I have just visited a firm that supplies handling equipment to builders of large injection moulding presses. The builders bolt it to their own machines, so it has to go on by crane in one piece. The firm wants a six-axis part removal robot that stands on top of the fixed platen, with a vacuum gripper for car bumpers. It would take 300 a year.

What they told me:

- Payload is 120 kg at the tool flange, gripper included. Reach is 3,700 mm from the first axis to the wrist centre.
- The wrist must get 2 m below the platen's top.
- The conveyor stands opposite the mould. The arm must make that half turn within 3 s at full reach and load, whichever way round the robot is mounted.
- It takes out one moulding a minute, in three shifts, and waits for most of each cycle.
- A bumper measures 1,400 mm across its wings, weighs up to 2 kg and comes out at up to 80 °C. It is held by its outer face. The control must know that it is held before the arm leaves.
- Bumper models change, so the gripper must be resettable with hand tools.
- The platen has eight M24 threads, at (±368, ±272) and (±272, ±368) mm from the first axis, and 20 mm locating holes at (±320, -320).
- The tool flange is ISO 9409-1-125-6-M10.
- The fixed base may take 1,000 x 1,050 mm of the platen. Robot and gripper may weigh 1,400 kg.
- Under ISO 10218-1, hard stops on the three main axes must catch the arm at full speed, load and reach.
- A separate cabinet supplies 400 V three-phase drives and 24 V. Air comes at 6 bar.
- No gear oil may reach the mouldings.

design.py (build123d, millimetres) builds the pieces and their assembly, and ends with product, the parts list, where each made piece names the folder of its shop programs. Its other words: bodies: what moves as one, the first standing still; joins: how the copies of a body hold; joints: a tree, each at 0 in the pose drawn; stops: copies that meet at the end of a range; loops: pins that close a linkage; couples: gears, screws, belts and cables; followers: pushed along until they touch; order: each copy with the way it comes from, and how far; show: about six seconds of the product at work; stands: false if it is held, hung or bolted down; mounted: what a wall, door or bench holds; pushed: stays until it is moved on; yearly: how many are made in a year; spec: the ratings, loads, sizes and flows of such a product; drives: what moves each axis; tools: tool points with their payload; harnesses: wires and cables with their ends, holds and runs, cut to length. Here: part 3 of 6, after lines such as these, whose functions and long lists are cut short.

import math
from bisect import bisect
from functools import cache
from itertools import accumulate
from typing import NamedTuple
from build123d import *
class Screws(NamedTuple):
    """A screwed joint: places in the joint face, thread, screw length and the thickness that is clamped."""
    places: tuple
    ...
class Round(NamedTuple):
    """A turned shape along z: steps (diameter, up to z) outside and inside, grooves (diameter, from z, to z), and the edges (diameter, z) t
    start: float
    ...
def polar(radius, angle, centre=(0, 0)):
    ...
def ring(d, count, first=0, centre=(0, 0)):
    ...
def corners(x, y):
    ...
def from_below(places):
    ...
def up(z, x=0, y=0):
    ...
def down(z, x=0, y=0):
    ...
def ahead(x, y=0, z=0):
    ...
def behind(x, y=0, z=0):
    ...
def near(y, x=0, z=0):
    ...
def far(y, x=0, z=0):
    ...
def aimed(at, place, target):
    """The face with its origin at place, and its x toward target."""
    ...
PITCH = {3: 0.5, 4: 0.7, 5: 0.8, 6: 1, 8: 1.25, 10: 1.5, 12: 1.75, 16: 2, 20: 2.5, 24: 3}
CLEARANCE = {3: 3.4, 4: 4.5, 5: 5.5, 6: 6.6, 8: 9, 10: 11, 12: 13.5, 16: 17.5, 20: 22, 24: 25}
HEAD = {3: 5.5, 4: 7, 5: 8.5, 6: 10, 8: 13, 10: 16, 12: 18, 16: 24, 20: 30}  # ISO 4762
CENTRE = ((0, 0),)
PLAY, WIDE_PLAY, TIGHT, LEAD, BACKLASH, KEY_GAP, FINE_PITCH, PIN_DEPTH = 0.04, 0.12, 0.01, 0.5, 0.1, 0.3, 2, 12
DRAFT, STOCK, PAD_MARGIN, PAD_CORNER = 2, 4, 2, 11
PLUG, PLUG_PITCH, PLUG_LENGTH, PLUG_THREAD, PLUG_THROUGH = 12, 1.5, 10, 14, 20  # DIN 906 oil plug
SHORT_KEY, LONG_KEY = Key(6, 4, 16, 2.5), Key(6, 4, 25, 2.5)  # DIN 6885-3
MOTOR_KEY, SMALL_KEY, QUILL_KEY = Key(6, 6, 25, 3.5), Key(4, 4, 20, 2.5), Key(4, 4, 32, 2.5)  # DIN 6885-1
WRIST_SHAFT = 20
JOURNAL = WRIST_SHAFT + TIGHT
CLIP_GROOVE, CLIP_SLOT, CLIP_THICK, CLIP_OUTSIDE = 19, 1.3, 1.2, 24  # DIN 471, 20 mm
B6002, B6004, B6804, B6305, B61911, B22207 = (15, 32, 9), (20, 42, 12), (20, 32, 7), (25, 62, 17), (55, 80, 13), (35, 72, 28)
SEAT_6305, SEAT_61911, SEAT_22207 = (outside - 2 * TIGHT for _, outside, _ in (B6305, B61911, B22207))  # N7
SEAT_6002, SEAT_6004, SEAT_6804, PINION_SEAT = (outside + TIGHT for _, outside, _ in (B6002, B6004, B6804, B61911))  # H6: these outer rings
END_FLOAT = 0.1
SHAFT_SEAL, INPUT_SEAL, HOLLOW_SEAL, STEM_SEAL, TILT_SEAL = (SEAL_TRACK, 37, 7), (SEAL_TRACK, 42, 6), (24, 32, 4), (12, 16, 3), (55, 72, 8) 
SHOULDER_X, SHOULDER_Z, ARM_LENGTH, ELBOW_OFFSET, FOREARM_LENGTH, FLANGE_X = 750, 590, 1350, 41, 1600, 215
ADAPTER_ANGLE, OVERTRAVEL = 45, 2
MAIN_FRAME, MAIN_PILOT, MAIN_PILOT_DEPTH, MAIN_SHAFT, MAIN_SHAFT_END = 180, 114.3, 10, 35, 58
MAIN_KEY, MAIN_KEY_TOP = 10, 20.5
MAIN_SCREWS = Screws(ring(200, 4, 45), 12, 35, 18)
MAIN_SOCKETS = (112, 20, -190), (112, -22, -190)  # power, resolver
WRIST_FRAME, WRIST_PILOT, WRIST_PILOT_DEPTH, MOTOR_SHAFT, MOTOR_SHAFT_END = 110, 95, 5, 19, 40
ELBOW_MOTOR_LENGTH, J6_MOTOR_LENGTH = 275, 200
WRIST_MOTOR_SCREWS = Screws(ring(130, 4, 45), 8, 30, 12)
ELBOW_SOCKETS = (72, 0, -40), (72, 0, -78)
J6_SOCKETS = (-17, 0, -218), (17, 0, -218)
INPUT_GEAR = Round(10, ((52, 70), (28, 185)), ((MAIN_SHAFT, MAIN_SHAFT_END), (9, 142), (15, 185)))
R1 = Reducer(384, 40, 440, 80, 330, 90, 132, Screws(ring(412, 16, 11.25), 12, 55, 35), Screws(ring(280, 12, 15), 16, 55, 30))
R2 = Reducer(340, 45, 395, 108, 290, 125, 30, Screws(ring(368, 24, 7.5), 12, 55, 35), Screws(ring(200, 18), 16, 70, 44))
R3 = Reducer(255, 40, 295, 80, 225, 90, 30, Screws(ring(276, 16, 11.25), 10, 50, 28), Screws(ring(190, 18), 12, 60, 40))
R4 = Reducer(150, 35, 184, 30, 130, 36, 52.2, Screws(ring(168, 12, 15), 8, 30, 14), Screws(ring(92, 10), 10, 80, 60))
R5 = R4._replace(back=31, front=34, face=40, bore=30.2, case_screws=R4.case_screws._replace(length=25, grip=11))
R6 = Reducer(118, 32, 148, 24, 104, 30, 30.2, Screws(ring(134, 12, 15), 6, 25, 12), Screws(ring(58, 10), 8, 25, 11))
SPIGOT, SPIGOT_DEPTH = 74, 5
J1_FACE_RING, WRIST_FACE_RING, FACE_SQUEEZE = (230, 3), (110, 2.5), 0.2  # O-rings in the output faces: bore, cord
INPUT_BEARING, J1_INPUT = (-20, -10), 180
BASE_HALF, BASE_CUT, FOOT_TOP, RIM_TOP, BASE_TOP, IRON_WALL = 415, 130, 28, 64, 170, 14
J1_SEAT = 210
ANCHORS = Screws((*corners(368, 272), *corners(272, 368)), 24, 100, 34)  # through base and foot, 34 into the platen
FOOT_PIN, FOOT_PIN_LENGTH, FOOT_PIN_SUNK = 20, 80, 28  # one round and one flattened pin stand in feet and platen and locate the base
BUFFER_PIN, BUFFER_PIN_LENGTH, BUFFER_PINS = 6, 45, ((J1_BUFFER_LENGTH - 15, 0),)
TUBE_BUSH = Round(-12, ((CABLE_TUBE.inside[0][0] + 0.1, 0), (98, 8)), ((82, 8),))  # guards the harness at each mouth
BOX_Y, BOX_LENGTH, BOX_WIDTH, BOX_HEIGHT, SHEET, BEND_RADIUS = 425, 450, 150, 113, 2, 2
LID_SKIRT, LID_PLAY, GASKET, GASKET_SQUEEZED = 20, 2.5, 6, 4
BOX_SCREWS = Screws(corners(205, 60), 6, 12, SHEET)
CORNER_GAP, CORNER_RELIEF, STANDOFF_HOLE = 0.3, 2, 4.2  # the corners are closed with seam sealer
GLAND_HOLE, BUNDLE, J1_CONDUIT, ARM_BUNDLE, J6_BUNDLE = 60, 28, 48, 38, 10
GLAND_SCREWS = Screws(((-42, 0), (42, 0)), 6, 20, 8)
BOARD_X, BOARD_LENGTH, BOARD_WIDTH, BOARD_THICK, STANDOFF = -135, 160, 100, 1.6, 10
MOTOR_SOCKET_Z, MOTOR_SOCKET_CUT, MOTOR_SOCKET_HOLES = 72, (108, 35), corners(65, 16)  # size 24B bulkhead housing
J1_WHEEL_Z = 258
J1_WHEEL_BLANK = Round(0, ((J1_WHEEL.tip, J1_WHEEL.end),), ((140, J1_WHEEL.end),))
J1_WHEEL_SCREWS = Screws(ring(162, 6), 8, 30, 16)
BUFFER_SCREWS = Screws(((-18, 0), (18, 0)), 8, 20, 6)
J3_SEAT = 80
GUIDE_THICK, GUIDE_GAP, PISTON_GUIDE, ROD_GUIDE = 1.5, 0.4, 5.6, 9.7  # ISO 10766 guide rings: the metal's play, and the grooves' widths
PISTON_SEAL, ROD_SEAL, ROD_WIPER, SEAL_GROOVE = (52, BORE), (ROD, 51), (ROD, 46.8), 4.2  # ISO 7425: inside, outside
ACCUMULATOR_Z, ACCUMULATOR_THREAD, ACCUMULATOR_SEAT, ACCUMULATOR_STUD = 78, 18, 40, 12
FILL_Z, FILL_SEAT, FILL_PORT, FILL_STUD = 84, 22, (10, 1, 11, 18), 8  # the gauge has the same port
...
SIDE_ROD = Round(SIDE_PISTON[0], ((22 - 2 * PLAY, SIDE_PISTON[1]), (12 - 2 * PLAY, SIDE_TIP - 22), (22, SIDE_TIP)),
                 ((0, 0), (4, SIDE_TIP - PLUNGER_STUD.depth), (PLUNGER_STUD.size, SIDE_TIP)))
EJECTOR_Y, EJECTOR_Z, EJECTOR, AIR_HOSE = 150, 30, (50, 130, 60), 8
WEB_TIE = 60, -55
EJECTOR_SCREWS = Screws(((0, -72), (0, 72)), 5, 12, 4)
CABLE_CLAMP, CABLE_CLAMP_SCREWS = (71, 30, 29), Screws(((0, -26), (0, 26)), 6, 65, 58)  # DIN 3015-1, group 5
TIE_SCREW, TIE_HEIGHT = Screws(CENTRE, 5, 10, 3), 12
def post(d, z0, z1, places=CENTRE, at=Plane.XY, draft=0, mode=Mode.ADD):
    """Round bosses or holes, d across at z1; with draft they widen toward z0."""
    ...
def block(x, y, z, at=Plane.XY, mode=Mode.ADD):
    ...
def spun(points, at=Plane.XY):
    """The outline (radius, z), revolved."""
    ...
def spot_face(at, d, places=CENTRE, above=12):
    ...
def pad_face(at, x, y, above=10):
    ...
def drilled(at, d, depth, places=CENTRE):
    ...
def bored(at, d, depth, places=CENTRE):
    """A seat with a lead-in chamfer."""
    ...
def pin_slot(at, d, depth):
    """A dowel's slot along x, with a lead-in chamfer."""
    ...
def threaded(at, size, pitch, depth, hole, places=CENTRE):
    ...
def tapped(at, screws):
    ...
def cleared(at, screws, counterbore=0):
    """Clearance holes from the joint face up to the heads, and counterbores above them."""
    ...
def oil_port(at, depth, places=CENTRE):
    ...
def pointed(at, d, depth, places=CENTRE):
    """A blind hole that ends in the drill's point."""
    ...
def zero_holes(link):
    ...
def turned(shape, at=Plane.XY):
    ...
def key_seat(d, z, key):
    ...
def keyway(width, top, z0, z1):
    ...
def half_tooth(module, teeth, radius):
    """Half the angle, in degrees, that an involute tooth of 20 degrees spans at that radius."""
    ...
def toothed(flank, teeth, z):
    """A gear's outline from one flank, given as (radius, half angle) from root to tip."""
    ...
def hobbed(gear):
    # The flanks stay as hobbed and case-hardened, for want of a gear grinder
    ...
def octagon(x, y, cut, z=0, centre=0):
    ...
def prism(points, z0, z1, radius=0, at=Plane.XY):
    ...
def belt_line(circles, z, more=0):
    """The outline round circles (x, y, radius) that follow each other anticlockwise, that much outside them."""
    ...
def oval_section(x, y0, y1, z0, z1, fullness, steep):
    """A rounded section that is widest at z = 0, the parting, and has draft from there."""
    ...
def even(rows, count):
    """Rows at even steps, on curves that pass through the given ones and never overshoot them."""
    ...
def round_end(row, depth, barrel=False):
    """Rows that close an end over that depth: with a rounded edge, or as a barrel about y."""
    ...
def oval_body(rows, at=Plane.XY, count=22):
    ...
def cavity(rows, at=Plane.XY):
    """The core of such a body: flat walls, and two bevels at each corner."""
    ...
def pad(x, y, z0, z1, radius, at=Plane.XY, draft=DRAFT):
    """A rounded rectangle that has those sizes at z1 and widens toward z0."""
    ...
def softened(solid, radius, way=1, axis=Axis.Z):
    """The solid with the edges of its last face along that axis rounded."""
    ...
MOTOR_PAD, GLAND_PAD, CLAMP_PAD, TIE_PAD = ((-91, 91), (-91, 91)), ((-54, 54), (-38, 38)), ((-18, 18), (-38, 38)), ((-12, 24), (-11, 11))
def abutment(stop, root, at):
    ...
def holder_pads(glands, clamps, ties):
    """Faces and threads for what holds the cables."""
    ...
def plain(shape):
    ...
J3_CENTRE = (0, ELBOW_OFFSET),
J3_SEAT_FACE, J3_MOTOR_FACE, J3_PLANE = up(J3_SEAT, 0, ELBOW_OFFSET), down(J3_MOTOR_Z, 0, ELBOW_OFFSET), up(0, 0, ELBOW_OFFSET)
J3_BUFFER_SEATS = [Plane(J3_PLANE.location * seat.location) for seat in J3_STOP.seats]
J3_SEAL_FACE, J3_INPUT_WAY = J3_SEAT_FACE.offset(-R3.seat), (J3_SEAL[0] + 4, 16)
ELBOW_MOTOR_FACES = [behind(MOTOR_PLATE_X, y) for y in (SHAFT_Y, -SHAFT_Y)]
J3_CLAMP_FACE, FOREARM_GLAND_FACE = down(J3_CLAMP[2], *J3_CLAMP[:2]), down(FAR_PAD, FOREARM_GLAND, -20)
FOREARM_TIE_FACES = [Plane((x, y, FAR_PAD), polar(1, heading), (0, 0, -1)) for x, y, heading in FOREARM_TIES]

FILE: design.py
@cache
def forearm_outside():
    r, (_, y0, y1, z0, z1, fullness) = BARREL / 2, FOREARM_ROWS[1]
    with BuildPart() as part:
        add(oval_body(FOREARM_ROWS))
        add(Solid.make_loft([oval_section(x, y0 - more, y1 + more, z0 - more, z1 + more, fullness, 1.5) for x, more in MOTOR_BAND], ruled=True))
        add(softened(spun([(0, J3_MOTOR_Z + 5), (r - 4, J3_MOTOR_Z + 5), (r, 0), (r - 3, J3_SEAT + STOCK), (0, J3_SEAT + STOCK)], up(0, 0, ELBOW_OFFSET)), 16, -1))
        add(pad(*MOTOR_PAD, -20, STOCK, 14, J3_MOTOR_FACE))
        add(abutment(J3_STOP, 0, J3_PLANE))
        for x in TOP_LUGS:
            add(spun([(0, -70), (26, -70), (16, -4), (12, 0), (0, 0)], far(TOP_LUG_Y, x)))
        add(pad(*CLAMP_PAD, J3_CLAMP[2], STOCK, 8, J3_CLAMP_FACE, 1.2))
        add(pad(*GLAND_PAD, -30, STOCK, 30, FOREARM_GLAND_FACE))
        for face in FOREARM_TIE_FACES:
            add(pad(*TIE_PAD, -45, STOCK, 8, face))
        post(R3.body - 3 * STOCK, 10, 3 - R3.seat, at=J3_SEAT_FACE, draft=DRAFT, mode=Mode.SUBTRACT)
    return part.part


@cache
def forearm_room():
    rows = [(x, y0 + ALLOY_WALL, y1 - ALLOY_WALL, z0 + ALLOY_WALL, z1 - ALLOY_WALL, n) for x, y0, y1, z0, z1, n in FOREARM_ROWS[1:]]
    with BuildPart() as part:
        add(cavity([(MOTOR_PLATE_X + 26, *rows[0][1:]), *rows[1:-1], (FOREARM_END - 28, *rows[-1][1:])]))
        post(BARREL - 2 * ALLOY_WALL - 6, J3_MOTOR_Z + 20, J3_WALL + 1, J3_CENTRE)
        post(R3.flange + 8, J3_WALL, 200, J3_CENTRE, mode=Mode.SUBTRACT)
        post(240, J3_MOTOR_Z + 28, -200, J3_CENTRE, mode=Mode.SUBTRACT)
        post(MAIN_PILOT - 2 * STOCK, -40, 30, at=J3_MOTOR_FACE)
        post(FOREARM_MOUTH, -40, 70, at=ahead(FOREARM_END))
        for face in ELBOW_MOTOR_FACES:
            post(WRIST_PILOT - 2 * STOCK, -40, 60, at=face)
    return part.part


def make_forearm_housing():
    with BuildPart() as part:
        add(forearm_outside())
        add(forearm_room(), mode=Mode.SUBTRACT)
        spot_face(J3_SEAT_FACE, BARREL - 2)
        bored(J3_SEAT_FACE, R3.body, R3.seat)
        tapped(J3_SEAT_FACE, R3.case_screws)
        bored(J3_SEAL_FACE, *J3_SEAL[1:])
        drilled(J3_SEAL_FACE, *J3_INPUT_WAY)
        for seat in J3_BUFFER_SEATS:
            tapped(seat, BUFFER_SCREWS)
        zero_holes("forearm")
        pad_face(J3_MOTOR_FACE, *MOTOR_PAD)
        bored(J3_MOTOR_FACE, MAIN_PILOT, MAIN_PILOT_DEPTH)
        tapped(J3_MOTOR_FACE, MAIN_SCREWS)
        spot_face(behind(MOTOR_PLATE_X), 500)
        for face in ELBOW_MOTOR_FACES:
            bored(face, WRIST_PILOT, WRIST_PILOT_DEPTH)
            tapped(face, WRIST_MOTOR_SCREWS)
        spot_face(ahead(FOREARM_END), 300)
        bored(ahead(FOREARM_END), TUBE_SPIGOT, SPIGOT_DEPTH + 1)
        tapped(ahead(FOREARM_END), WRIST_TUBE_SCREWS)
        pointed(ahead(FOREARM_END), COVER_PIN, PIN_DEPTH, [TUBE_PIN])
        for x in TOP_LUGS:
            tapped(far(TOP_LUG_Y, x), TOP_LUG_SCREW)
        holder_pads([FOREARM_GLAND_FACE], [J3_CLAMP_FACE], FOREARM_TIE_FACES)
    return part.part


# ================================================================ Wrist drive
SHAFTS = (0, SHAFT_Y), (0, -SHAFT_Y)
TUBE_NOTCHES = (0, TUBE_NOTCH_Y), (0, -TUBE_NOTCH_Y)
LEDGE_BACK = PLATE_THICK - CASE_SCREWS.grip
WRIST_TUBE = Round(TUBE_START - SPIGOT_DEPTH, ((TUBE_SPIGOT - WIDE_PLAY, TUBE_START), (TUBE_FLANGE, TUBE_START + WRIST_TUBE_SCREWS.grip), (TUBE_D, GEAR_CASE.start - 0.5)),
                   ((FOREARM_MOUTH, LEDGE_BACK), (TUBE_LEDGE, 0), (PLATE_D, GEAR_CASE.start - 0.5)), edge=1)
BEARING_RELIEF = 27
INPUT_BELT_FACE = Plane((0, 0, 0), (0, -1, 0), (0, 0, -1))
J4_PLUG_FACES = [Plane((*polar(TUBE_D / 2, a), J4_PORT_Z), (0, 0, 1), polar(1, a)) for a in (45, -45)]
HUB_SET_FACE, COUPLING_SET_FACE = far(SHAFT_HUB.d / 2, 0, HUB_SET_Z), behind(-COUPLING / 2, 0, COUPLING_SET_Z)

# Key seats of the wrist's shafts: diameter, middle, key
HUB_KEY, PULLEY_KEY, BEVEL_KEY = (MOTOR_SHAFT, -56, MOTOR_KEY), (WRIST_SHAFT, PULLEY_Z + INPUT_BELT.face / 2, LONG_KEY), (WRIST_SHAFT, 28, SHORT_KEY)
HOLLOW_SHAFT_KEYS = PULLEY_KEY, (WRIST_SHAFT, J5_APEX - BEVEL_KEY[1], SHORT_KEY)
CENTRE_SHAFT_KEYS = (STEM_SEAL[0], STEM_TIP + 3 + SMALL_KEY.length / 2, SMALL_KEY), (WRIST_SHAFT, J6_APEX - BEVEL_KEY[1], SHORT_KEY)
J5_CROSS_KEYS = BEVEL_KEY, (WRIST_SHAFT, OUTER_BELT + J5_BELT.face / 2, LONG_KEY)
J6_CROSS_KEYS = BEVEL_KEY, (WRIST_SHAFT, INNER_BELT + J6_BELT.face / 2, SHORT_KEY)
QUILL_KEYS = (STEM_SEAL[0], J5_QUILL.start + 3 + QUILL_KEY.length / 2, QUILL_KEY), J5_CROSS_KEYS[1]


def make_wrist_tube():
    with BuildPart() as part:
        turned(WRIST_TUBE)
        cleared(up(TUBE_START), WRIST_TUBE_SCREWS)
        drilled(Plane.XY, CLEARANCE[CASE_SCREWS.size], -LEDGE_BACK, CASE_SCREWS.places)
        drilled(Plane.XY, TUBE_NOTCH, -LEDGE_BACK, TUBE_NOTCHES)
        bored(Plane.XY, COVER_PIN, PIN_DEPTH + 2, from_below([PLATE_PIN]))
        bored(down(TUBE_START), COVER_PIN, PIN_DEPTH, from_below([TUBE_PIN]))
    return part.part


def make_gear_case():
    rear = down(PLATE_THICK)
    with BuildPart() as part:
        turned(GEAR_CASE)
        drilled(rear, PINION_ROOM, GEAR_FLOOR - PLATE_THICK, SHAFTS)
        bored(down(GEAR_FLOOR), SEAT_6002, B6002[2] + END_FLOAT, SHAFTS)
        drilled(down(GEAR_FLOOR), BEARING_RELIEF, B6002[2] + 2, SHAFTS)
        tapped(rear, CASE_SCREWS)
        tapped(rear, PLATE_SCREWS)
        bored(rear, COVER_PIN, PIN_DEPTH, [PLATE_PIN])
        tapped(up(J4_SEAT), R4.case_screws)
        for face in J4_PLUG_FACES:
            oil_port(face, J4_PORT)
        zero_holes("gear case")
    return part.part


def make_bearing_plate():
    with BuildPart() as part:
        turned(BEARING_PLATE)
        bored(up(PLATE_THICK), SEAT_6004, PLATE_THICK - PLATE_LIP, SHAFTS)
        drilled(down(0), PLATE_LIP_BORE, PLATE_THICK, SHAFTS)
        drilled(up(PLATE_THICK), CLEARANCE[CASE_SCREWS.size], PLATE_THICK, CASE_SCREWS.places)
        tapped(down(0), LANTERN_SCREWS)
        tapped(INPUT_BELT_FACE, INPUT_BELT.screw)
        cleared(down(PLATE_THICK), PLATE_SCREWS, 10)
        drilled(down(0), COVER_PIN, PLATE_THICK, [PLATE_PIN])
    return part.part


LANTERN_CUT = 7


def make_motor_lantern():
    with BuildPart() as part:
        add(prism(octagon(WRIST_FRAME / 2, WRIST_FRAME / 2, LANTERN_CUT), -LANTERN_LENGTH, 0))
        turned(Round(-1, ((LANTERN_PILOT, LANTERN_SPIGOT),)))
        drilled(up(3), LANTERN_BORE, LANTERN_LENGTH + 3)
        bored(down(-LANTERN_LENGTH), WRIST_PILOT, WRIST_PILOT_DEPTH)
        add(prism(corners(LANTERN_SLOT[0] / 2, WRIST_FRAME / 2), -LANTERN_SLOT[1], 3, 10, up(0, 0, 10 - WRIST_FRAME / 2)), mode=Mode.SUBTRACT)
        cleared(down(0), LANTERN_SCREWS)
    return part.part


def make_j4_pinion_shaft():
    with BuildPart() as part:
        turned(J4_SHAFT)
        key_seat(*HUB_KEY)
        hobbed(J4_PINION)
    return part.part


def make_j5_input_shaft():
    with BuildPart() as part:
        turned(J5_SHAFT)
        key_seat(*HUB_KEY)
        key_seat(*PULLEY_KEY)
    return part.part


def make_j4_gear():
    with BuildPart() as part:
        turned(J4_WHEEL_BLANK)
        keyway(J4_KEY, J4_KEY_TOP, 0, J4_WHEEL.end)
        hobbed(J4_WHEEL)
    return part.part


def make_shaft_hub():
    with BuildPart() as part:
        turned(SHAFT_HUB)
        keyway(MOTOR_KEY.width, MOTOR_KEY.top(MOTOR_SHAFT), 0, SHAFT_HUB.end)
        drilled(HUB_SET_FACE, HUB_SET_SCREW, SHAFT_HUB.d / 2)
    return part.part


def tube(d, wall, length):
    with BuildPart() as part:
        with BuildSketch():
            Circle(d / 2)
            Circle(d / 2 - wall, mode=Mode.SUBTRACT)
        extrude(amount=length)
    return part.part


def make_drive_shaft():
    return tube(SHAFT_TUBE, SHAFT_WALL, SHAFT_TUBE_LENGTH)


def keyed_shaft(shape, keys):
    with BuildPart() as part:
        turned(shape)
        for key in keys:
            key_seat(*key)
    return part.part


def make_j5_hollow_shaft():
    return keyed_shaft(J5_HOLLOW_SHAFT, HOLLOW_SHAFT_KEYS)


def make_j6_centre_shaft():
    return keyed_shaft(J6_CENTRE_SHAFT, CENTRE_SHAFT_KEYS)


def make_j5_cross_shaft():
    return keyed_shaft(J5_CROSS_SHAFT, J5_CROSS_KEYS)


def make_j6_cross_shaft():
    return keyed_shaft(J6_CROSS_SHAFT, J6_CROSS_KEYS)


def make_j5_quill():
    return keyed_shaft(J5_QUILL, QUILL_KEYS)


# ================================================================ Wrist
CARTRIDGES = (J5_CROSS, 0), (J6_CROSS, 0), (0, 0)
DRUM_BORE, J5_FLANGE = round(DRUM_CAP.outside[0][0]), J5_SEAT + R5.case_screws.grip
CHEEK_BELTS = (Plane((0, 0, CHEEK_FACE), (-1, 0, 0), (0, 0, 1)), J5_BELT), (up(CHEEK_FACE, J6_CROSS), J6_BELT)
FORK_PLUG_FACES = [near(-FORK_PORT[1], FORK_PORT[0]), far(FORK_PORT[1], FORK_PORT[0])]


def haunch_section(x, top, waist, shoulder, half, bottom):
    """A bell: its waist sweeps out in a wide fillet to the shoulder."""
    side = [(0, top), (waist - 3, top), (waist, (top + shoulder) / 2), (waist + 4, shoulder + 2), (half, shoulder - 3), (half, shoulder - 14), (half - 3, bottom + 4), (0, bottom)]
    knots = [0, 0, *range(len(side) - 1), len(side) - 2, len(side) - 2]
    return Wire([Edge.make_bspline([Vector(x, way * y, z) for y, z in side[::way]], knots, 2) for way in (1, -1)])


@cache
def fork_outside():
    mouth = GAP_HALF + DRUM * math.tan(math.radians(1.1))
    with BuildPart() as part:
        add(softened(Solid.make_cylinder(DRUM / 2, 4 - DRUM_FACE - GAP_HALF, down(1 - GAP_HALF)), 9))
        add(softened(Solid.extrude(Face(belt_line(CHEEK, GAP_HALF - 1)), (0, 0, CHEEK_FACE + 4 - GAP_HALF)), 6, -1))
        add(prism([(side * z, side * y) for side in (1, -1) for z, y in ((mouth, -DRUM), (GAP_HALF, 0), (mouth, DRUM))], 2 * NECK_X, DRUM, at=ahead(0)), mode=Mode.SUBTRACT)
        add(oval_body([*ROOT_ROWS[:-1], *round_end(ROOT_ROWS[-1], -40, True)[::-1]], near(0), 18))
        add(Solid.make_loft([haunch_section(*row) for row in even(HAUNCH_ROWS, 14)]))
        add(spun(NOSE_BOSS, ahead(0)))
        post(4 * DRUM, CHEEK_FACE + 3, DRUM, mode=Mode.SUBTRACT)
        add(spun([(0, -SPIGOT_DEPTH - 3), (NECK / 2, -SPIGOT_DEPTH - 3), (NECK / 2, 26), (NECK / 2 - 6, 33), (36, 46), (0, 46)], ahead(NECK_X)))
    return part.part


@cache
def fork_room():
    with BuildPart() as part:
        funnel = (BEVEL_WAY / 2, NOSE_BEARING - 14), (14, NOSE_BEARING - 4), (0, NOSE_BEARING - 4)  # leads the nose bearing into its seat
        add(spun([(0, NECK_X - 50), (BEVEL_WAY / 2, NECK_X - 50), *funnel], ahead(0)))
        for (x, _), bottom in zip(CARTRIDGES, (-40, -56, -GAP_HALF)):
            post(CARTRIDGE_SEAT - 6, bottom, CHEEK_FACE + 20, [(x, 0)])
        post(DRUM_BORE - 6, DRUM_FACE - 20, J5_FLANGE - 3)
        add(spun([(0, J5_FLANGE - 4), (R5.body / 2 - 3, J5_FLANGE - 4), (R5.body / 2 - 3, -GAP_HALF - 4), (R5.body / 2 + 0.5, -GAP_HALF),
                  (R5.body / 2, -30), (0, -30)]))
    return part.part


def make_wrist_fork():
    with BuildPart() as part:
        add(fork_outside())
        add(fork_room(), mode=Mode.SUBTRACT)
        spot_face(behind(NECK_X), NECK + 10)
        turned(Round(-1, ((SPIGOT - PLAY, SPIGOT_DEPTH - 0.5),)), behind(NECK_X))
        bored(behind(NECK_BEARING + 0.5), SEAT_6305, B6305[2] - 0.5)
        drilled(behind(NOSE_BEARING - 10), SEAT_6002, 10 + B6002[2])
        drilled(behind(NOSE_FLOOR), *NOSE_RELIEF)
        post(SEAT_CLIP[2], 0, CLIP_SLOT, at=behind(NOSE_BEARING), mode=Mode.SUBTRACT)
        tapped(behind(NECK_X), R4.output_screws)
        spot_face(up(CHEEK_FACE), 600)
        bored(up(CHEEK_FACE), CARTRIDGE_SEAT, CHEEK_FACE - BEVEL_FRONT, CARTRIDGES)
        for x, _ in CARTRIDGES:
            tapped(up(CHEEK_FACE, x), CARTRIDGE_SCREWS)
        for face, belt in CHEEK_BELTS:
            tapped(face, belt.screw)
        tapped(up(CHEEK_FACE), COVER_SCREWS)
        bored(up(CHEEK_FACE), COVER_PIN, PIN_DEPTH, COVER_PINS)
        spot_face(down(DRUM_FACE), DRUM + 10)
        bored(down(DRUM_FACE), DRUM_BORE, J5_FLANGE - DRUM_FACE)
        bored(down(J5_FLANGE), R5.body, -GAP_HALF - J5_FLANGE + 1)
        tapped(down(J5_FLANGE), R5.case_screws)
        tapped(down(DRUM_FACE), DRUM_CAP_SCREWS)
        for face in FORK_PLUG_FACES:
            drilled(face, PLUG, PLUG_THROUGH)
        zero_holes("fork")
    return part.part


def cartridge(shape):
    with BuildPart() as part:
        turned(shape)
        block((-CARTRIDGE_FLATS / 2, CARTRIDGE_FLATS / 2), (-shape.d, shape.d), (0, 2 * CARTRIDGE_END), mode=Mode.INTERSECT)
        cleared(up(CHEEK_FACE), CARTRIDGE_SCREWS, 10)
    return part.part


def make_bearing_cartridge():
    return cartridge(CARTRIDGE)


def make_long_cartridge():
    return cartridge(LONG_CARTRIDGE)


def cover_body(inset, z0, z1, radius):
    lean = lambda z: inset + (z - CHEEK_FACE) * math.tan(math.radians(DRAFT))
    return softened(Solid.make_loft([belt_line(CHEEK, z, -lean(z)) for z in (z0, z1)], ruled=True), radius)


COVER_BEARING, COVER_TIE_FACE, COVER_PORT_FACE = OUTER_BELT_END, up(COVER_TOP, COVER_TIE_X), up(COVER_TOP, *(-v for v in J5_BELT.screw.places[0]))
COVER_SLOT_FACE = aimed(down(CHEEK_FACE), *from_below(COVER_PINS))


@cache
def cover_outside():
    return cover_body(0, CHEEK_FACE - 3, COVER_TOP, 16)


@cache
def cover_room():
    with BuildPart() as part:
        add(cover_body(COVER_WALL, CHEEK_FACE - 20, COVER_ROOF, 11))
        post(COVER_BOSS, COVER_TOP, CHEEK_FACE - 21, COVER_BOSSES, draft=1, mode=Mode.SUBTRACT)
        post(44, COVER_TOP, COVER_BEARING + 1, draft=10, mode=Mode.SUBTRACT)
    return part.part


def make_belt_cover():
    with BuildPart() as part:
        add(cover_outside())
        add(cover_room(), mode=Mode.SUBTRACT)
        spot_face(down(CHEEK_FACE), 600)
        bored(down(COVER_BEARING + 1), SEAT_6804, B6804[2] - 1)
        drilled(down(COVER_BEARING), BEARING_RELIEF, B6804[2] + 1)
        bored(down(CHEEK_FACE), COVER_PIN, PIN_DEPTH, from_below(COVER_PINS[1:]))
        pin_slot(COVER_SLOT_FACE, COVER_PIN, PIN_DEPTH)
        cleared(up(CHEEK_FACE), COVER_SCREWS, COVER_TOP - CHEEK_FACE)
        drilled(COVER_TIE_FACE, TIE_SCREW.size, COVER_TOP - COVER_ROOF)
        bored(COVER_PORT_FACE, COVER_PORT[0], COVER_PORT[1] + 1)
    return part.part


CAP_PLUGS = ring(140, 2, 90)


def make_drum_cap():
    with BuildPart() as part:
        turned(DRUM_CAP)
        cleared(Plane.XY, DRUM_CAP_SCREWS)
        drilled(up(DRUM_CAP.end), PLUG, DRUM_CAP.end, CAP_PLUGS)
    return part.part


J6_PLUG_FACES = [near(-TILT_BARREL / 2), far(TILT_BARREL / 2)]
NOSE_PLUG_FACES = [Plane((NOSE_PORT[0], side * NOSE_PORT[1], 0), (0, 0, 1), polar(1, side * 126)) for side in (1, -1)]
TILT_SEAL_FACE = up(TILT_HALF - B61911[2])
THROAT_GROOVE_FACE = ahead(THROAT_CLIP_X + THROAT_CLIP[1] - THROAT_SLOT)


@cache
def tilt_outside():
    with BuildPart() as part:
        post(TILT_BARREL, -TILT_HALF - 6, TILT_HALF + 3)
        add(spun(TILT_NOSE, ahead(0)))
    return part.part


@cache
def tilt_room():
    with BuildPart() as part:
        post(TILT_ROOM, -38, TILT_HALF + 40)
        add(spun([(0, 0), (BEVEL_WAY / 2, 0), (BEVEL_WAY / 2, TILT_THROAT), (38, TILT_THROAT), (39, 76), (R6.body / 2 - 3, J6_SEAT - R6.back - 5),
                  (R6.body / 2 - 3, J6_SEAT + 40), (0, J6_SEAT + 40)], ahead(0)))
    return part.part


def make_tilt_housing():
    with BuildPart() as part:
        add(tilt_outside())
        add(tilt_room(), mode=Mode.SUBTRACT)
        spot_face(up(TILT_HALF), TILT_BARREL + 10)
        bored(up(TILT_HALF), SEAT_61911, B61911[2])
        bored(TILT_SEAL_FACE, TILT_SEAL[1], TILT_SEAL_DEPTH)
        spot_face(down(-TILT_HALF), TILT_BARREL + 10)
        turned(Round(-1, ((SPIGOT - PLAY, 2),)), down(-TILT_HALF))
        drilled(down(-GAP_HALF), QUILL_WAY, GAP_HALF)
        tapped(down(-TILT_HALF), R5.output_screws)
        spot_face(ahead(J6_SEAT), 200)
        bored(ahead(J6_SEAT), R6.body, R6.seat)
        bored(ahead(TILT_THROAT), SEAT_6305, TILT_THROAT - TILT_BEARING)
        post(THROAT_CLIP[2], 0, THROAT_SLOT, at=THROAT_GROOVE_FACE, mode=Mode.SUBTRACT)
        tapped(ahead(J6_SEAT), R6.case_screws)
        for face in J6_PLUG_FACES:
            oil_port(face, TILT_BARREL / 4 + 2)
        for face in NOSE_PLUG_FACES:
            drilled(face, PLUG, PLUG_THROUGH)
        zero_holes("tilt")
    return part.part


def make_tool_flange():
    with BuildPart() as part:
        turned(TOOL_FLANGE)
        cleared(up(TOOL_FLANGE.inside[0][1]), R6.output_screws, 12)
        tapped(Plane.XY, TOOL_SCREWS)
        bored(Plane.XY, TOOL_PIN_D, PIN_DEPTH, [TOOL_PIN])
        zero_holes("flange")
    return part.part


# ================================================================ Gripper
ADAPTER_SLOT_FACE = aimed(down(0), *from_below([TOOL_PIN, *CENTRE]))


def make_adapter_disc():
    with BuildPart() as part:
        turned(ADAPTER_DISC)
        cleared(Plane.XY, TOOL_SCREWS)
        pin_slot(ADAPTER_SLOT_FACE, TOOL_PIN_D, ADAPTER_DISC.end + 1)
    return part.part


WEB_FOOT = polar(ADAPTER_DISC.end, -ADAPTER_ANGLE)
WEB = polar(WEB_HALF, 90 - ADAPTER_ANGLE, WEB_FOOT), polar(-WEB_HALF, 90 - ADAPTER_ANGLE, WEB_FOOT), (0, -90), (GRIP_PLATE_X, -90), (GRIP_PLATE_X, 130), (190, 130)


def make_adapter_web():
    with BuildPart() as part:
        with BuildSketch():
            Polygon(*WEB, align=None)
        extrude(amount=WEB_THICK)
        drilled(up(WEB_THICK), TIE_SCREW.size, WEB_THICK, [WEB_TIE])
    return part.part


RAIL_CLAMPS = corners(RAIL_CLAMP_Y, RAIL_Z)
RAIL_CLAMP_THREADS = [(x + a, y + math.copysign(1, y) * b) for x, y in RAIL_CLAMPS for a, b in RAIL_CLAMP_SCREWS.places]
EJECTOR_THREADS = [(side * EJECTOR_Y + a, EJECTOR_Z + b) for side in (1, -1) for a, b in EJECTOR_SCREWS.places]


def make_gripper_plate():
    with BuildPart() as part:
        with BuildSketch():
            RectangleRounded(GRIP_PLATE_LENGTH, GRIP_PLATE_HEIGHT, 10)
        extrude(amount=GRIP_PLATE_THICK)
        front = up(GRIP_PLATE_THICK)
        drilled(front, GRIP_PLATE_HOLE, GRIP_PLATE_THICK, GRIP_PLATE_HOLES)
        drilled(front, RAIL_CLAMP_SCREWS.size, GRIP_PLATE_THICK, RAIL_CLAMP_THREADS)
        drilled(front, EJECTOR_SCREWS.size, GRIP_PLATE_THICK, EJECTOR_THREADS)
    return part.part


JAW_SCREW_FACE = up(-CLAMP_SLIT / 2, 0, CLAMP_SCREW_OFFSET)
SECOND_JAW = Plane((0, -CLAMP_OFFSET, 0), (0, 0, 1), (1, 0, 0))


def jaw(at):
    """A bore along x, slit toward y, that a screw along z draws shut."""
    half = CLAMP_BAR / 2
    screw_face = Plane(at.location * JAW_SCREW_FACE.location)
    bored(Plane(at.location * ahead(half).location), FRAME_TUBE, CLAMP_BAR)
    block((-half, half), (0, CLAMP_EAR), (-CLAMP_SLIT / 2, CLAMP_SLIT / 2), at, Mode.SUBTRACT)
    cleared(screw_face, CLAMP_SCREW, 10)
    drilled(screw_face, CLAMP_SCREW.size, half)


def make_cross_clamp():
    half = CLAMP_BAR / 2
    with BuildPart() as part:
        block((-half, half), (-CLAMP_OFFSET - CLAMP_EAR, CLAMP_EAR), (-half, half))
        jaw(Plane.XY)
        jaw(SECOND_JAW)
    return part.part


def make_rail_clamp():
    half = CLAMP_BAR / 2
    with BuildPart() as part:
        block((-half, half), (-RAIL_CLAMP_FOOT, CLAMP_EAR), (-half, half))
        jaw(Plane.XY)
        cleared(up(-half), RAIL_CLAMP_SCREWS, 10)
    return part.part


def make_rail():
    return tube(FRAME_TUBE, FRAME_WALL, RAIL_LENGTH)


def make_post():
    return tube(FRAME_TUBE, FRAME_WALL, POST_LENGTH)


def make_outrigger():
    return tube(FRAME_TUBE, FRAME_WALL, REACH_LENGTH)


def make_long_stem():
    return plain(LONG_STEM)


FITTING_FACE = ahead(FITTING_SEAT, 0, FITTING_Z)


def make_stem_plug():
    with BuildPart() as part:
        turned(STEM_PLUG)
        threaded(up(STEM_PLUG.end), PLUNGER_STUD.size, PITCH[PLUNGER_STUD.size], PLUNGER_STUD.depth, VACUUM_WAY)
        spot_face(FITTING_FACE, 11)
        threaded(FITTING_FACE, FITTING_STUD.size, PITCH[FITTING_STUD.size], FITTING_STUD.depth, FITTING_SEAT)
    return part.part


# ================================================================ Bought: drives
O_RING = 3
PILOT_RING_Z, PILOT_RING = 4, (110, 2.5)


def motor_case(frame, length, pilot, pilot_depth, screws, shaft, cap):
    half = frame / 2
    add(prism(octagon(half, half, frame / 15), -screws.grip, 0))
    add(softened(prism(octagon(half - 1, half - 1, frame * 0.3), cap - length, -screws.grip, 6), 4, -1))
    turned(Round(-length, ((frame * 0.76, cap - length + 6),), edge=5))
    turned(Round(-1, ((pilot - PLAY, pilot_depth - 2),)))
    cleared(down(0), screws)
    drilled(up(pilot_depth), shaft + 6.1, length - 20)
    post(shaft + 16.1, 29.95 - length, 45.05 - length, mode=Mode.SUBTRACT)  # the rotor's locating bearing


def make_main_motor(length, cap, knob=0):
    with BuildPart() as part:
        motor_case(MAIN_FRAME, length, MAIN_PILOT, MAIN_PILOT_DEPTH, MAIN_SCREWS, MAIN_SHAFT, cap)
        add(spun([(PILOT_RING[0] / 2 + a, PILOT_RING_Z + b) for a, b in ((0, -1.6), (5, -1.6), (5, 1.6), (0, 1.6))]), mode=Mode.SUBTRACT)
        if knob:
            turned(Round(-length - knob, ((44, 2 - length),), edge=2))
        for (x, y, z), d in zip(MAIN_SOCKETS, (40, 20)):
            post(d, -30, 0, at=ahead(x, y, z))
    return part.part


def make_main_motor_shaft(length):
    with BuildPart() as part:
        turned(Round(30 - length, ((MAIN_SHAFT + 16, 45 - length), (MAIN_SHAFT + 6, 8), (MAIN_SHAFT - 0.02, MAIN_SHAFT_END))))
        block((0, MAIN_KEY_TOP), (-MAIN_KEY / 2, MAIN_KEY / 2), (14, 50))
        threaded(up(MAIN_SHAFT_END), 8, PITCH[8], 22, 26)
    return part.part


def make_elbow_motor():
    with BuildPart() as part:
        motor_case(WRIST_FRAME, ELBOW_MOTOR_LENGTH, WRIST_PILOT, WRIST_PILOT_DEPTH, WRIST_MOTOR_SCREWS, MOTOR_SHAFT, 14)
        for place in ELBOW_SOCKETS:
            post(20, -24, 0, at=ahead(*place))
    return part.part

def make_j6_motor():
    with BuildPart() as part:
        motor_case(WRIST_FRAME, J6_MOTOR_LENGTH, WRIST_PILOT, WRIST_PILOT_DEPTH, WRIST_MOTOR_SCREWS, MOTOR_SHAFT, 14)
        for x, y, z in J6_SOCKETS:
            post(20, z, 2 - J6_MOTOR_LENGTH, [(x, y)])
    return part.part


def make_wrist_motor_shaft(length):
    with BuildPart() as part:
        turned(Round(30 - length, ((MOTOR_SHAFT + 16, 45 - length), (MOTOR_SHAFT + 6, 5), (MOTOR_SHAFT - 0.02, MOTOR_SHAFT_END))))
        block((0, MOTOR_KEY.top(MOTOR_SHAFT)), (-MOTOR_KEY.width / 2, MOTOR_KEY.width / 2), (10, MOTOR_SHAFT_END - 3))
    return part.part


def seal_z(reducer):
    return reducer.case_screws.grip + 8 if reducer is R5 else -12


def make_reducer_case(reducer):
    groove = reducer.body - 5, seal_z(reducer) - 2, seal_z(reducer) + 2
    with BuildPart() as part:
        turned(Round(-reducer.back, ((reducer.body - reducer.play, 0), (reducer.flange, reducer.case_screws.grip), (reducer.body - reducer.play, reducer.front)),
                     ((reducer.output + 0.02, reducer.front),), (groove,)))
        cleared(Plane.XY, reducer.case_screws)
    return part.part


J3_PLUGS = ring(90, 2, 90)


def input_bearing(reducer):
    return round(J1_INPUT if reducer is R1 else reducer.bore) + 10


def make_reducer_output(reducer):
    closed = reducer in (R2, R3, R6)
    with BuildPart() as part:
        turned(Round(-reducer.back, ((reducer.output - reducer.play, reducer.face),), ((reducer.bore, reducer.face - 10 * closed),)))
        if reducer in (R4, R5):
            cleared(down(reducer.face), reducer.output_screws, 20)
            bored(up(reducer.face), SPIGOT, SPIGOT_DEPTH)
        else:
            tapped(up(reducer.face), reducer.output_screws)
        if reducer is R1:
            drilled(down(-reducer.back), J1_INPUT + 0.2, 50)
        if reducer in (R1, R4, R5):
            post(input_bearing(reducer) + 0.2, INPUT_BEARING[0] - 0.05, INPUT_BEARING[1] + 0.05, mode=Mode.SUBTRACT)
            bore, cord = J1_FACE_RING if reducer is R1 else WRIST_FACE_RING
            add(spun([(bore / 2 + 0.3 * cord + a, reducer.face + b) for a, b in corners(0.7 * cord, (1 - FACE_SQUEEZE) * cord)]), mode=Mode.SUBTRACT)
        if reducer is R2:
            drilled(down(-reducer.back), INPUT_GEAR.d + 2, 32)
        if reducer is R3:
            oil_port(up(reducer.face), reducer.face + reducer.back, J3_PLUGS)
    return part.part


J1_GEAR_FACE = down(J1_SEAT - J1_WHEEL_Z)


def make_j1_reducer_input():
    with BuildPart() as part:
        turned(Round(-57.9, ((J1_INPUT, 0), (J1_WHEEL_BLANK.inside[0][0] - PLAY, 8)), ((120, 8),)), J1_GEAR_FACE)
        turned(Round(INPUT_BEARING[0], ((input_bearing(R1), INPUT_BEARING[1]),), ((140, INPUT_BEARING[1]),)))
        tapped(J1_GEAR_FACE, J1_WHEEL_SCREWS)
    return part.part


def make_input_gear():
    with BuildPart() as part:
        turned(INPUT_GEAR)
        keyway(MAIN_KEY, MAIN_KEY_TOP, INPUT_GEAR.start, MAIN_SHAFT_END - 4)
    return part.part


J4_CLIP = 42.5, 1.75, 53  # DIN 471, 45 mm


def make_j4_reducer_input():
    seat = J4_WHEEL_Z - J4_SEAT
    with BuildPart() as part:
        turned(Round(seat - 4, ((J4_WHEEL_BLANK.inside[0][0] - 0.02, seat + J4_WHEEL.end), (R4.bore - 0.2, 26)), ((28, 26),), ((J4_CLIP[0], seat - 1.85, seat),)))
        turned(Round(INPUT_BEARING[0], ((input_bearing(R4), INPUT_BEARING[1]),), ((40, INPUT_BEARING[1]),)))
        block((20, J4_KEY_TOP), (-J4_KEY / 2, J4_KEY / 2), (seat + 1, seat + J4_WHEEL.end))
    return part.part


def make_j5_reducer_input():
    bottom, end = J5_QUILL.start - J5_SEAT, R5.face - SPIGOT_DEPTH - 2
    with BuildPart() as part:
        turned(Round(-R5.back, ((R5.bore - 0.2, end),), ((0, bottom - KEY_GAP), (STEM_SEAL[0], end))))
        turned(Round(INPUT_BEARING[0], ((input_bearing(R5), INPUT_BEARING[1]),), ((20, INPUT_BEARING[1]),)))
        keyway(QUILL_KEY.width, QUILL_KEY.top(STEM_SEAL[0]), bottom, end)
    return part.part


def make_j6_reducer_input():
    end, groove = J6_SEAT + R6.face - 10 - INPUT_END_GAP, (INPUT_CLIP[0], INPUT_CLIP_X, INPUT_CLIP_X + CLIP_SLOT)
    with BuildPart() as part:
        turned(Round(SHAFT_TIP, ((JOURNAL, BEVEL_BACK), (B6305[0] + TIGHT, THROAT_CLIP_X), (R6.bore - 0.2, end)), (), (FRONT_CLIP, groove), edge=0.3))
        key_seat(*BEVEL_KEY)
    return part.part


def make_mitre_gear():
    """Its apex is the origin."""
    pitch, root2 = BEVEL_MODULE * BEVEL_TEETH / 2, math.sqrt(2)
    heights = [BEVEL_MODULE * k for k in (-1.25, -0.7, 0, 0.5, 1)]
    flank = [((pitch + h / root2) / (pitch - h / root2), root2 * half_tooth(BEVEL_MODULE, BEVEL_TEETH * root2, pitch * root2 + h)) for h in heights]
    with BuildPart() as part:
        add(Solid.make_loft([toothed([(slope * z, a) for slope, a in flank], BEVEL_TEETH, z) for z in (14, 28)], ruled=True))
        add(spun([(0, BEVEL_FRONT), (15, BEVEL_FRONT), (19.5, BEVEL_FRONT - 4.5), (pitch + 4, pitch - 4), (pitch - 2.9, pitch + 2.9), (0, pitch + 2.9)]), mode=Mode.INTERSECT)
        turned(Round(pitch, ((36, SHIM.start - 1), (23.5, SHIM.start)), edge=0.3))
        drilled(up(BEVEL_BACK), WRIST_SHAFT, BEVEL_BACK)
        keyway(SHORT_KEY.width, SHORT_KEY.top(WRIST_SHAFT), 0, BEVEL_BACK)
    return part.part


def pulley_radius(teeth):
    return teeth * BELT_PITCH / 2 / math.pi - 0.6


def make_pulley(teeth, face):
    d = 2 * pulley_radius(teeth)
    with BuildPart() as part:
        turned(Round(0, ((23.5, 1), (d, face - 1), (23.5, face)), ((WRIST_SHAFT, face),), edge=0.2))
        groove = prism([(d / 2 - 1.2, -1.25), (d / 2 + 0.1, -1.85), (d / 2 + 0.1, 1.85), (d / 2 - 1.2, 1.25)], 0, face)
        add([Rot(0, 0, 360 * k / teeth) * groove for k in range(teeth)], mode=Mode.SUBTRACT)
        keyway(SHORT_KEY.width, SHORT_KEY.top(WRIST_SHAFT), 0, face)
    return part.part


def make_belt(belt):
    wheels = *((x, 0, pulley_radius(teeth)) for x, teeth in zip((0, belt.centres), belt.teeth)), (*belt.roller, ROLLER / 2)
    back, inside = (belt_line(wheels, belt.lift + (belt.face - belt.width) / 2, more) for more in (BELT_BACK, 0.02))
    with BuildPart() as part:
        extrude(Face(back, [inside]), amount=belt.width, dir=(0, 0, 1))  # its teeth are left off
    return part.part


def make_roller_hub(face):
    """A key in its hexagon socket swings it about its screw."""
    with BuildPart() as part:
        turned(Round(0, ((ROLLER_HUB, 3), (ROLLER_HUB + 1, face - 3), (ROLLER_HUB, face))))
        cleared(up(0, ECCENTRIC), Screws(CENTRE, 6, 0, face - 6), 10)
        add(prism(ring(4.6, 6, 30, (-6, 0)), face - 5, face), mode=Mode.SUBTRACT)
    return part.part


def make_roller(face):
    return plain(Round(1, ((ROLLER_FLANGE, 2), (ROLLER, face - 2), (ROLLER_FLANGE, face - 1)), ((ROLLER_HUB + 0.1, face - 1),),
                       recesses=((ROLLER_HUB + 1.04, 2.98, face - 2.98),), edge=0.2))


def make_roller_spacer(length):
    return plain(Round(0, ((16, length),), ((CLEARANCE[6], length),), edge=0.3))


def make_coupling():
    start, middle, end = 6 - LANTERN_LENGTH, MOTOR_SHAFT_END + 1 - LANTERN_LENGTH, J5_HOLLOW_SHAFT.start - 2
    with BuildPart() as part:
        turned(Round(start, ((COUPLING, end),), ((MOTOR_SHAFT, middle), (STEM_SEAL[0], end))))
        keyway(MOTOR_KEY.width, MOTOR_KEY.top(MOTOR_SHAFT), start, middle)
        keyway(SMALL_KEY.width, SMALL_KEY.top(STEM_SEAL[0]), middle, end)
        drilled(COUPLING_SET_FACE, HUB_SET_SCREW, COUPLING / 2)
    return part.part


# ================================================================ Bought: standard parts
def race(bearing):
    return bearing[0] + 0.32 * (bearing[1] - bearing[0])


def make_inner_ring(bearing):
    bore, _, width = bearing
    return plain(Round(0, ((race(bearing) - 1, 1), (race(bearing), width - 1), (race(bearing) - 1, width)), ((bore, width),), edge=0.5))


def make_outer_ring(bearing):
    _, outside, width = bearing
    recesses = (race(bearing) + 0.04, 0.98, width - 0.98), (race(bearing) + 4, 0, 0.3), (race(bearing) + 4, width - 0.3, width)
    return plain(Round(0, ((outside, width),), ((race(bearing) - 0.9, width),), recesses=recesses, edge=0.3))


def make_needle_bearing(bearing):
    """Cup and needles as one ring; its bore is the circle inside the needles, F8."""
    bore, outside, width = bearing
    return plain(Round(0, ((outside, width),), ((bore + 2 * TIGHT, width),), edge=0.3))


def hex_socket(z, across, depth):
    add(prism(ring(across / math.cos(math.pi / 6), 6), z - depth, z + 1), mode=Mode.SUBTRACT)


@cache
def make_cap_screw(size, length):
    with BuildPart() as part:
        turned(Round(-length, ((size, 0), (HEAD[size], size)), edge=size / 16))
        hex_socket(size, round(size * 0.8), size * 0.55)
    return part.part


def make_button_screw(size, length):
    with BuildPart() as part:
        add(spun([(0, -length), (size / 2, -length), (size / 2, 0), (size * 0.95, 0), (size * 0.9, size * 0.2), (size * 0.45, size * 0.55), (0, size * 0.55)]))
        hex_socket(size * 0.55, size * 0.6, size * 0.35)
    return part.part


def make_anchor_bolt():
    with BuildPart() as part:
        add(prism(ring(41.6, 6), 0, 15))
        add(spun([(0, 0), (21, 0), (21, 13), (17.5, 15), (0, 15)]), mode=Mode.INTERSECT)
        turned(Round(-ANCHORS.length, ((ANCHORS.size, 2),), edge=1))
    return part.part


def make_nut(size, across, height):
    with BuildPart() as part:
        with BuildSketch():
            RegularPolygon(across / 2, 6, major_radius=False)
            Circle(size / 2, mode=Mode.SUBTRACT)
        extrude(amount=height)
    return part.part


def make_grub(size, length):
    with BuildPart() as part:
        turned(Round(-length, ((size, 0),)))
        hex_socket(0, size / 2, length / 2)
    return part.part


def make_washer(shape):
    return plain(shape)


def make_dowel(d, length):
    return plain(Round(0, ((d, length),), edge=d / 10))


def make_buffer_pin():
    with BuildPart() as part:
        turned(Round(0, ((BUFFER_PIN, BUFFER_PIN_LENGTH),), ((3.6, BUFFER_PIN_LENGTH),)))
        block((0, BUFFER_PIN), (-0.3, 0.3), (0, BUFFER_PIN_LENGTH), mode=Mode.SUBTRACT)
    return part.part


def make_flattened_pin():
    """Its shank is pressed in; its head bears only along y, across the line to the round pin."""
    shank = FOOT_PIN_SUNK + FOOT_TOP - 2
    with BuildPart() as part:
        add(plain(Round(0, ((FOOT_PIN + 2 * TIGHT, shank), (FOOT_PIN, FOOT_PIN_LENGTH)), edge=FOOT_PIN / 10)))
        for side in (1, -1):
            add(prism([(side * x, y) for x, y in ((1, -12), (12, -12), (12, 12), (1, 12), (8, 0))], shank, FOOT_PIN_LENGTH), mode=Mode.SUBTRACT)
    return part.part


def make_key(key):
    with BuildPart() as part:
        with BuildSketch():
            SlotOverall(key.length, key.width)
        extrude(amount=key.height)
    return part.part


def make_circlip(bore, thick, outside):
    with BuildPart() as part:
        with BuildSketch():
            Circle(outside / 2)
            Circle(bore / 2, mode=Mode.SUBTRACT)
            Rectangle(outside, 3, align=(Align.MAX, Align.CENTER), mode=Mode.SUBTRACT)
        extrude(amount=thick)
    return part.part


def make_o_ring(bore, cord=O_RING):
    with BuildPart() as part:
        Torus((bore + cord) / 2, cord / 2)
    return part.part


def make_lip_seal(bore, outside, width):
    r, rim = bore / 2, outside / 2 + 2 * TIGHT
    with BuildPart() as part:
        section = (1, 0), (1, 1), (0.2, 1), (-0.04, 0.33), (0.1, 0.1), (0.3, 0.1), (0.4, 0.7), (0.75, 0.7), (0.75, 0)
        add(spun([(r + a * (rim - r), -b * width) for a, b in section]))
    return part.part


def make_buffer(stop, narrower=0, longer=0):
    with BuildPart() as part:
        with BuildSketch():
            RectangleRounded(stop.radii[1] - stop.radii[0], stop.levels[1] - stop.levels[0] - narrower, 5)
        extrude(amount=stop.buffer + longer)
        fillet(part.faces().sort_by(Axis.Z)[-1].edges(), 3)
        cleared(Plane.XY, BUFFER_SCREWS, stop.buffer)
    return part.part


def make_hydraulic_seal(inside, outside):
    """As it is before it goes into its groove."""
    squeeze, half = 0.08 * (outside - inside), 0.4 * SEAL_GROOVE
    return plain(Round(-half, ((outside + squeeze, half),), ((inside - squeeze, half),), edge=1.2))


def make_back_up_ring():
    with BuildPart() as part:
        post(ROD_PILOT, 0, BACK_UP)
        drilled(up(BACK_UP), PISTON_RING[0], BACK_UP)
        block((0, ROD_PILOT), (-0.2, 0.2), (-3 * BACK_UP, 3 * BACK_UP), Rot(X=30), Mode.SUBTRACT)  # scarf cut
    return part.part


def make_guide_ring(bore, groove):
    half = groove / 2 - 0.1
    with BuildPart() as part:
        turned(Round(-half, ((bore + 2 * GUIDE_THICK, half),), ((bore, half),), edge=0.2))
        block((0, bore), (-1, 1), (-groove, groove), mode=Mode.SUBTRACT)
    return part.part


def make_pressure_gauge():
    with BuildPart() as part:
        turned(Round(-FILL_STUD, ((FILL_PORT[0], 0), (13, 8), (40, 26)), ((0, 24.5), (35, 26))))
        add(prism(ring(16.2, 6), 0, 8))
    return part.part


def make_sealing_cap(outside, width):
    return plain(Round(-width, ((outside + 0.2, 0),), ((0, 1 - width), (outside - 3, 0)), edge=0.3))


def make_accumulator():
    with BuildPart() as part:
        post(150, 12, 152)
        fillet(part.edges().filter_by(GeomType.CIRCLE), 46)
        add(prism(ring(37, 6), 0, 14))
        post(ACCUMULATOR_THREAD, -ACCUMULATOR_STUD, 0)
        drilled(down(-ACCUMULATOR_STUD), 8, 30)
    return part.part


def make_fill_coupling():
    with BuildPart() as part:
        turned(Round(-FILL_STUD, ((FILL_PORT[0], 0), (16, 14), (20, 37))))
        add(prism(ring(19.6, 6), 0, 9))
    return part.part


# ================================================================ Bought: wiring
def make_cable_gland(bore, conduit=0):
    with BuildPart() as part:
        with BuildSketch():
            RectangleRounded(104, 72, 30)
        extrude(amount=GLAND_SCREWS.grip)
        turned(Round(0, ((max(bore + 20, conduit + 12), 26),), edge=2))
        drilled(up(26), bore, 26)
        if conduit:
            bored(down(0), conduit, 14)
        cleared(Plane.XY, GLAND_SCREWS)
    return part.part


def make_tube_bush():
    (shank, _), (rim, top), (bore, _) = *TUBE_BUSH.outside, *TUBE_BUSH.inside
    with BuildPart() as part:
        turned(TUBE_BUSH._replace(outside=((shank, 0), (rim, top / 2)), inside=((bore, top / 2),)))
        with Locations((0, 0, top / 2)):
            Torus((rim + bore) / 4, (rim - bore) / 4 - 0.2)
    return part.part


def make_cable_clamp_half():
    length, width, height = CABLE_CLAMP
    with BuildPart() as part:
        with BuildSketch():
            RectangleRounded(width, length, 5)
        extrude(amount=height)
        drilled(ahead(width / 2, 0, height), ARM_BUNDLE, width)
        cleared(Plane.XY, CABLE_CLAMP_SCREWS)
    return part.part


TIE_X = 15


def make_tie_mount():
    with BuildPart() as part:
        block((-8, TIE_X + 8), (-7, 7), (0, TIE_SCREW.grip))
        block((TIE_X - 8, TIE_X + 8), (-5, 5), (0, TIE_HEIGHT))
        block((TIE_X - 4, TIE_X + 4), (-5, 5), (TIE_HEIGHT - 6, TIE_HEIGHT - 3), mode=Mode.SUBTRACT)
        cleared(Plane.XY, TIE_SCREW)
    return part.part


PILLAR, PILLAR_THREAD = BOX_HEIGHT + GASKET_SQUEEZED - SHEET, BOX_SCREWS._replace(places=CENTRE)


def make_pillar():
    with BuildPart() as part:
        add(prism(ring(11.5, 6), 0, PILLAR))
        post(BOX_SCREWS.size, -BOX_SCREWS.length, 0)
        tapped(up(PILLAR), PILLAR_THREAD)
    return part.part


def make_standoff():
    return tube(STANDOFF_HOLE, (STANDOFF_HOLE - 3) / 2, STANDOFF)


SOCKET_BACK = 20


def make_motor_socket():
    with BuildPart() as part:
        with BuildSketch():
            RectangleRounded(140, 43, 4)
        extrude(amount=4)
        with BuildSketch():
            RectangleRounded(120, 42, 5)
        extrude(amount=28)
        with BuildSketch():
            RectangleRounded(MOTOR_SOCKET_CUT[0] - 1, MOTOR_SOCKET_CUT[1] - 1, 3)
        extrude(amount=-SOCKET_BACK)
        block((-52, 52), (-17, 17), (12, 28), mode=Mode.SUBTRACT)
        drilled(up(4), CLEARANCE[4], 4, MOTOR_SOCKET_HOLES)
    return part.part


def make_round_socket(thread):
    return plain(Round(-SOCKET_BACK, ((thread, 0), (thread + 7, 4), (thread + 3, 20)), ((0, 8), (thread - 4, 20))))


# ================================================================ Bought: gripper
def make_tube_cap():
    return plain(TUBE_CAP)


def make_spring_plunger():
    coils = tuple((15, z, z + 2) for z in range(10, 30, 4))
    return plain(Round(-PLUNGER_STUD.length, ((PLUNGER_STUD.size, 0), (22, 8), (19, 31), (22, PLUNGER_LENGTH)),
                       ((4, PLUNGER_LENGTH - PLUNGER_STUD.depth), (PLUNGER_STUD.size, PLUNGER_LENGTH)), coils))


def make_side_cylinder():
    with BuildPart() as part:
        turned(SIDE_CYLINDER)
        spot_face(FITTING_FACE, 11)
        drilled(FITTING_FACE, FITTING_STUD.size, FITTING_SEAT)
    return part.part


def make_side_cylinder_rod():
    with BuildPart() as part:
        turned(SIDE_ROD)
        drilled(FITTING_FACE, SIDE_THROTTLE, FITTING_SEAT)
    return part.part


def make_blanking_plug():
    return plain(Round(-12, ((AIR_HOSE + 0.05, 0), (11, 8))))


def make_suction_cup():
    r, stud = CUP / 2, PLUNGER_STUD.size / 2
    with BuildPart() as part:
        add(spun([(2, -PLUNGER_STUD.length), (stud, -PLUNGER_STUD.length), (stud, 0), (11, 0), (11, 5), (r - 2, 10), (15, 16), (r, CUP_HEIGHT - 1), (r, CUP_HEIGHT),
                  (r - 3, CUP_HEIGHT), (12, 16), (r - 6, 10), (9, 7), (2, 7)]))
    return part.part


FITTING_OUT = 18, 0, 10


def make_elbow_fitting():
    with BuildPart() as part:
        turned(Round(-FITTING_STUD.length, ((FITTING_STUD.size, 0), (10, 16))))
        post(9.6, 0, FITTING_OUT[0], at=ahead(0, 0, FITTING_OUT[2]))
        drilled(down(-FITTING_STUD.length), 2.5, FITTING_STUD.length + FITTING_OUT[2])
        drilled(ahead(*FITTING_OUT), 4, FITTING_OUT[0] + 2)
    return part.part
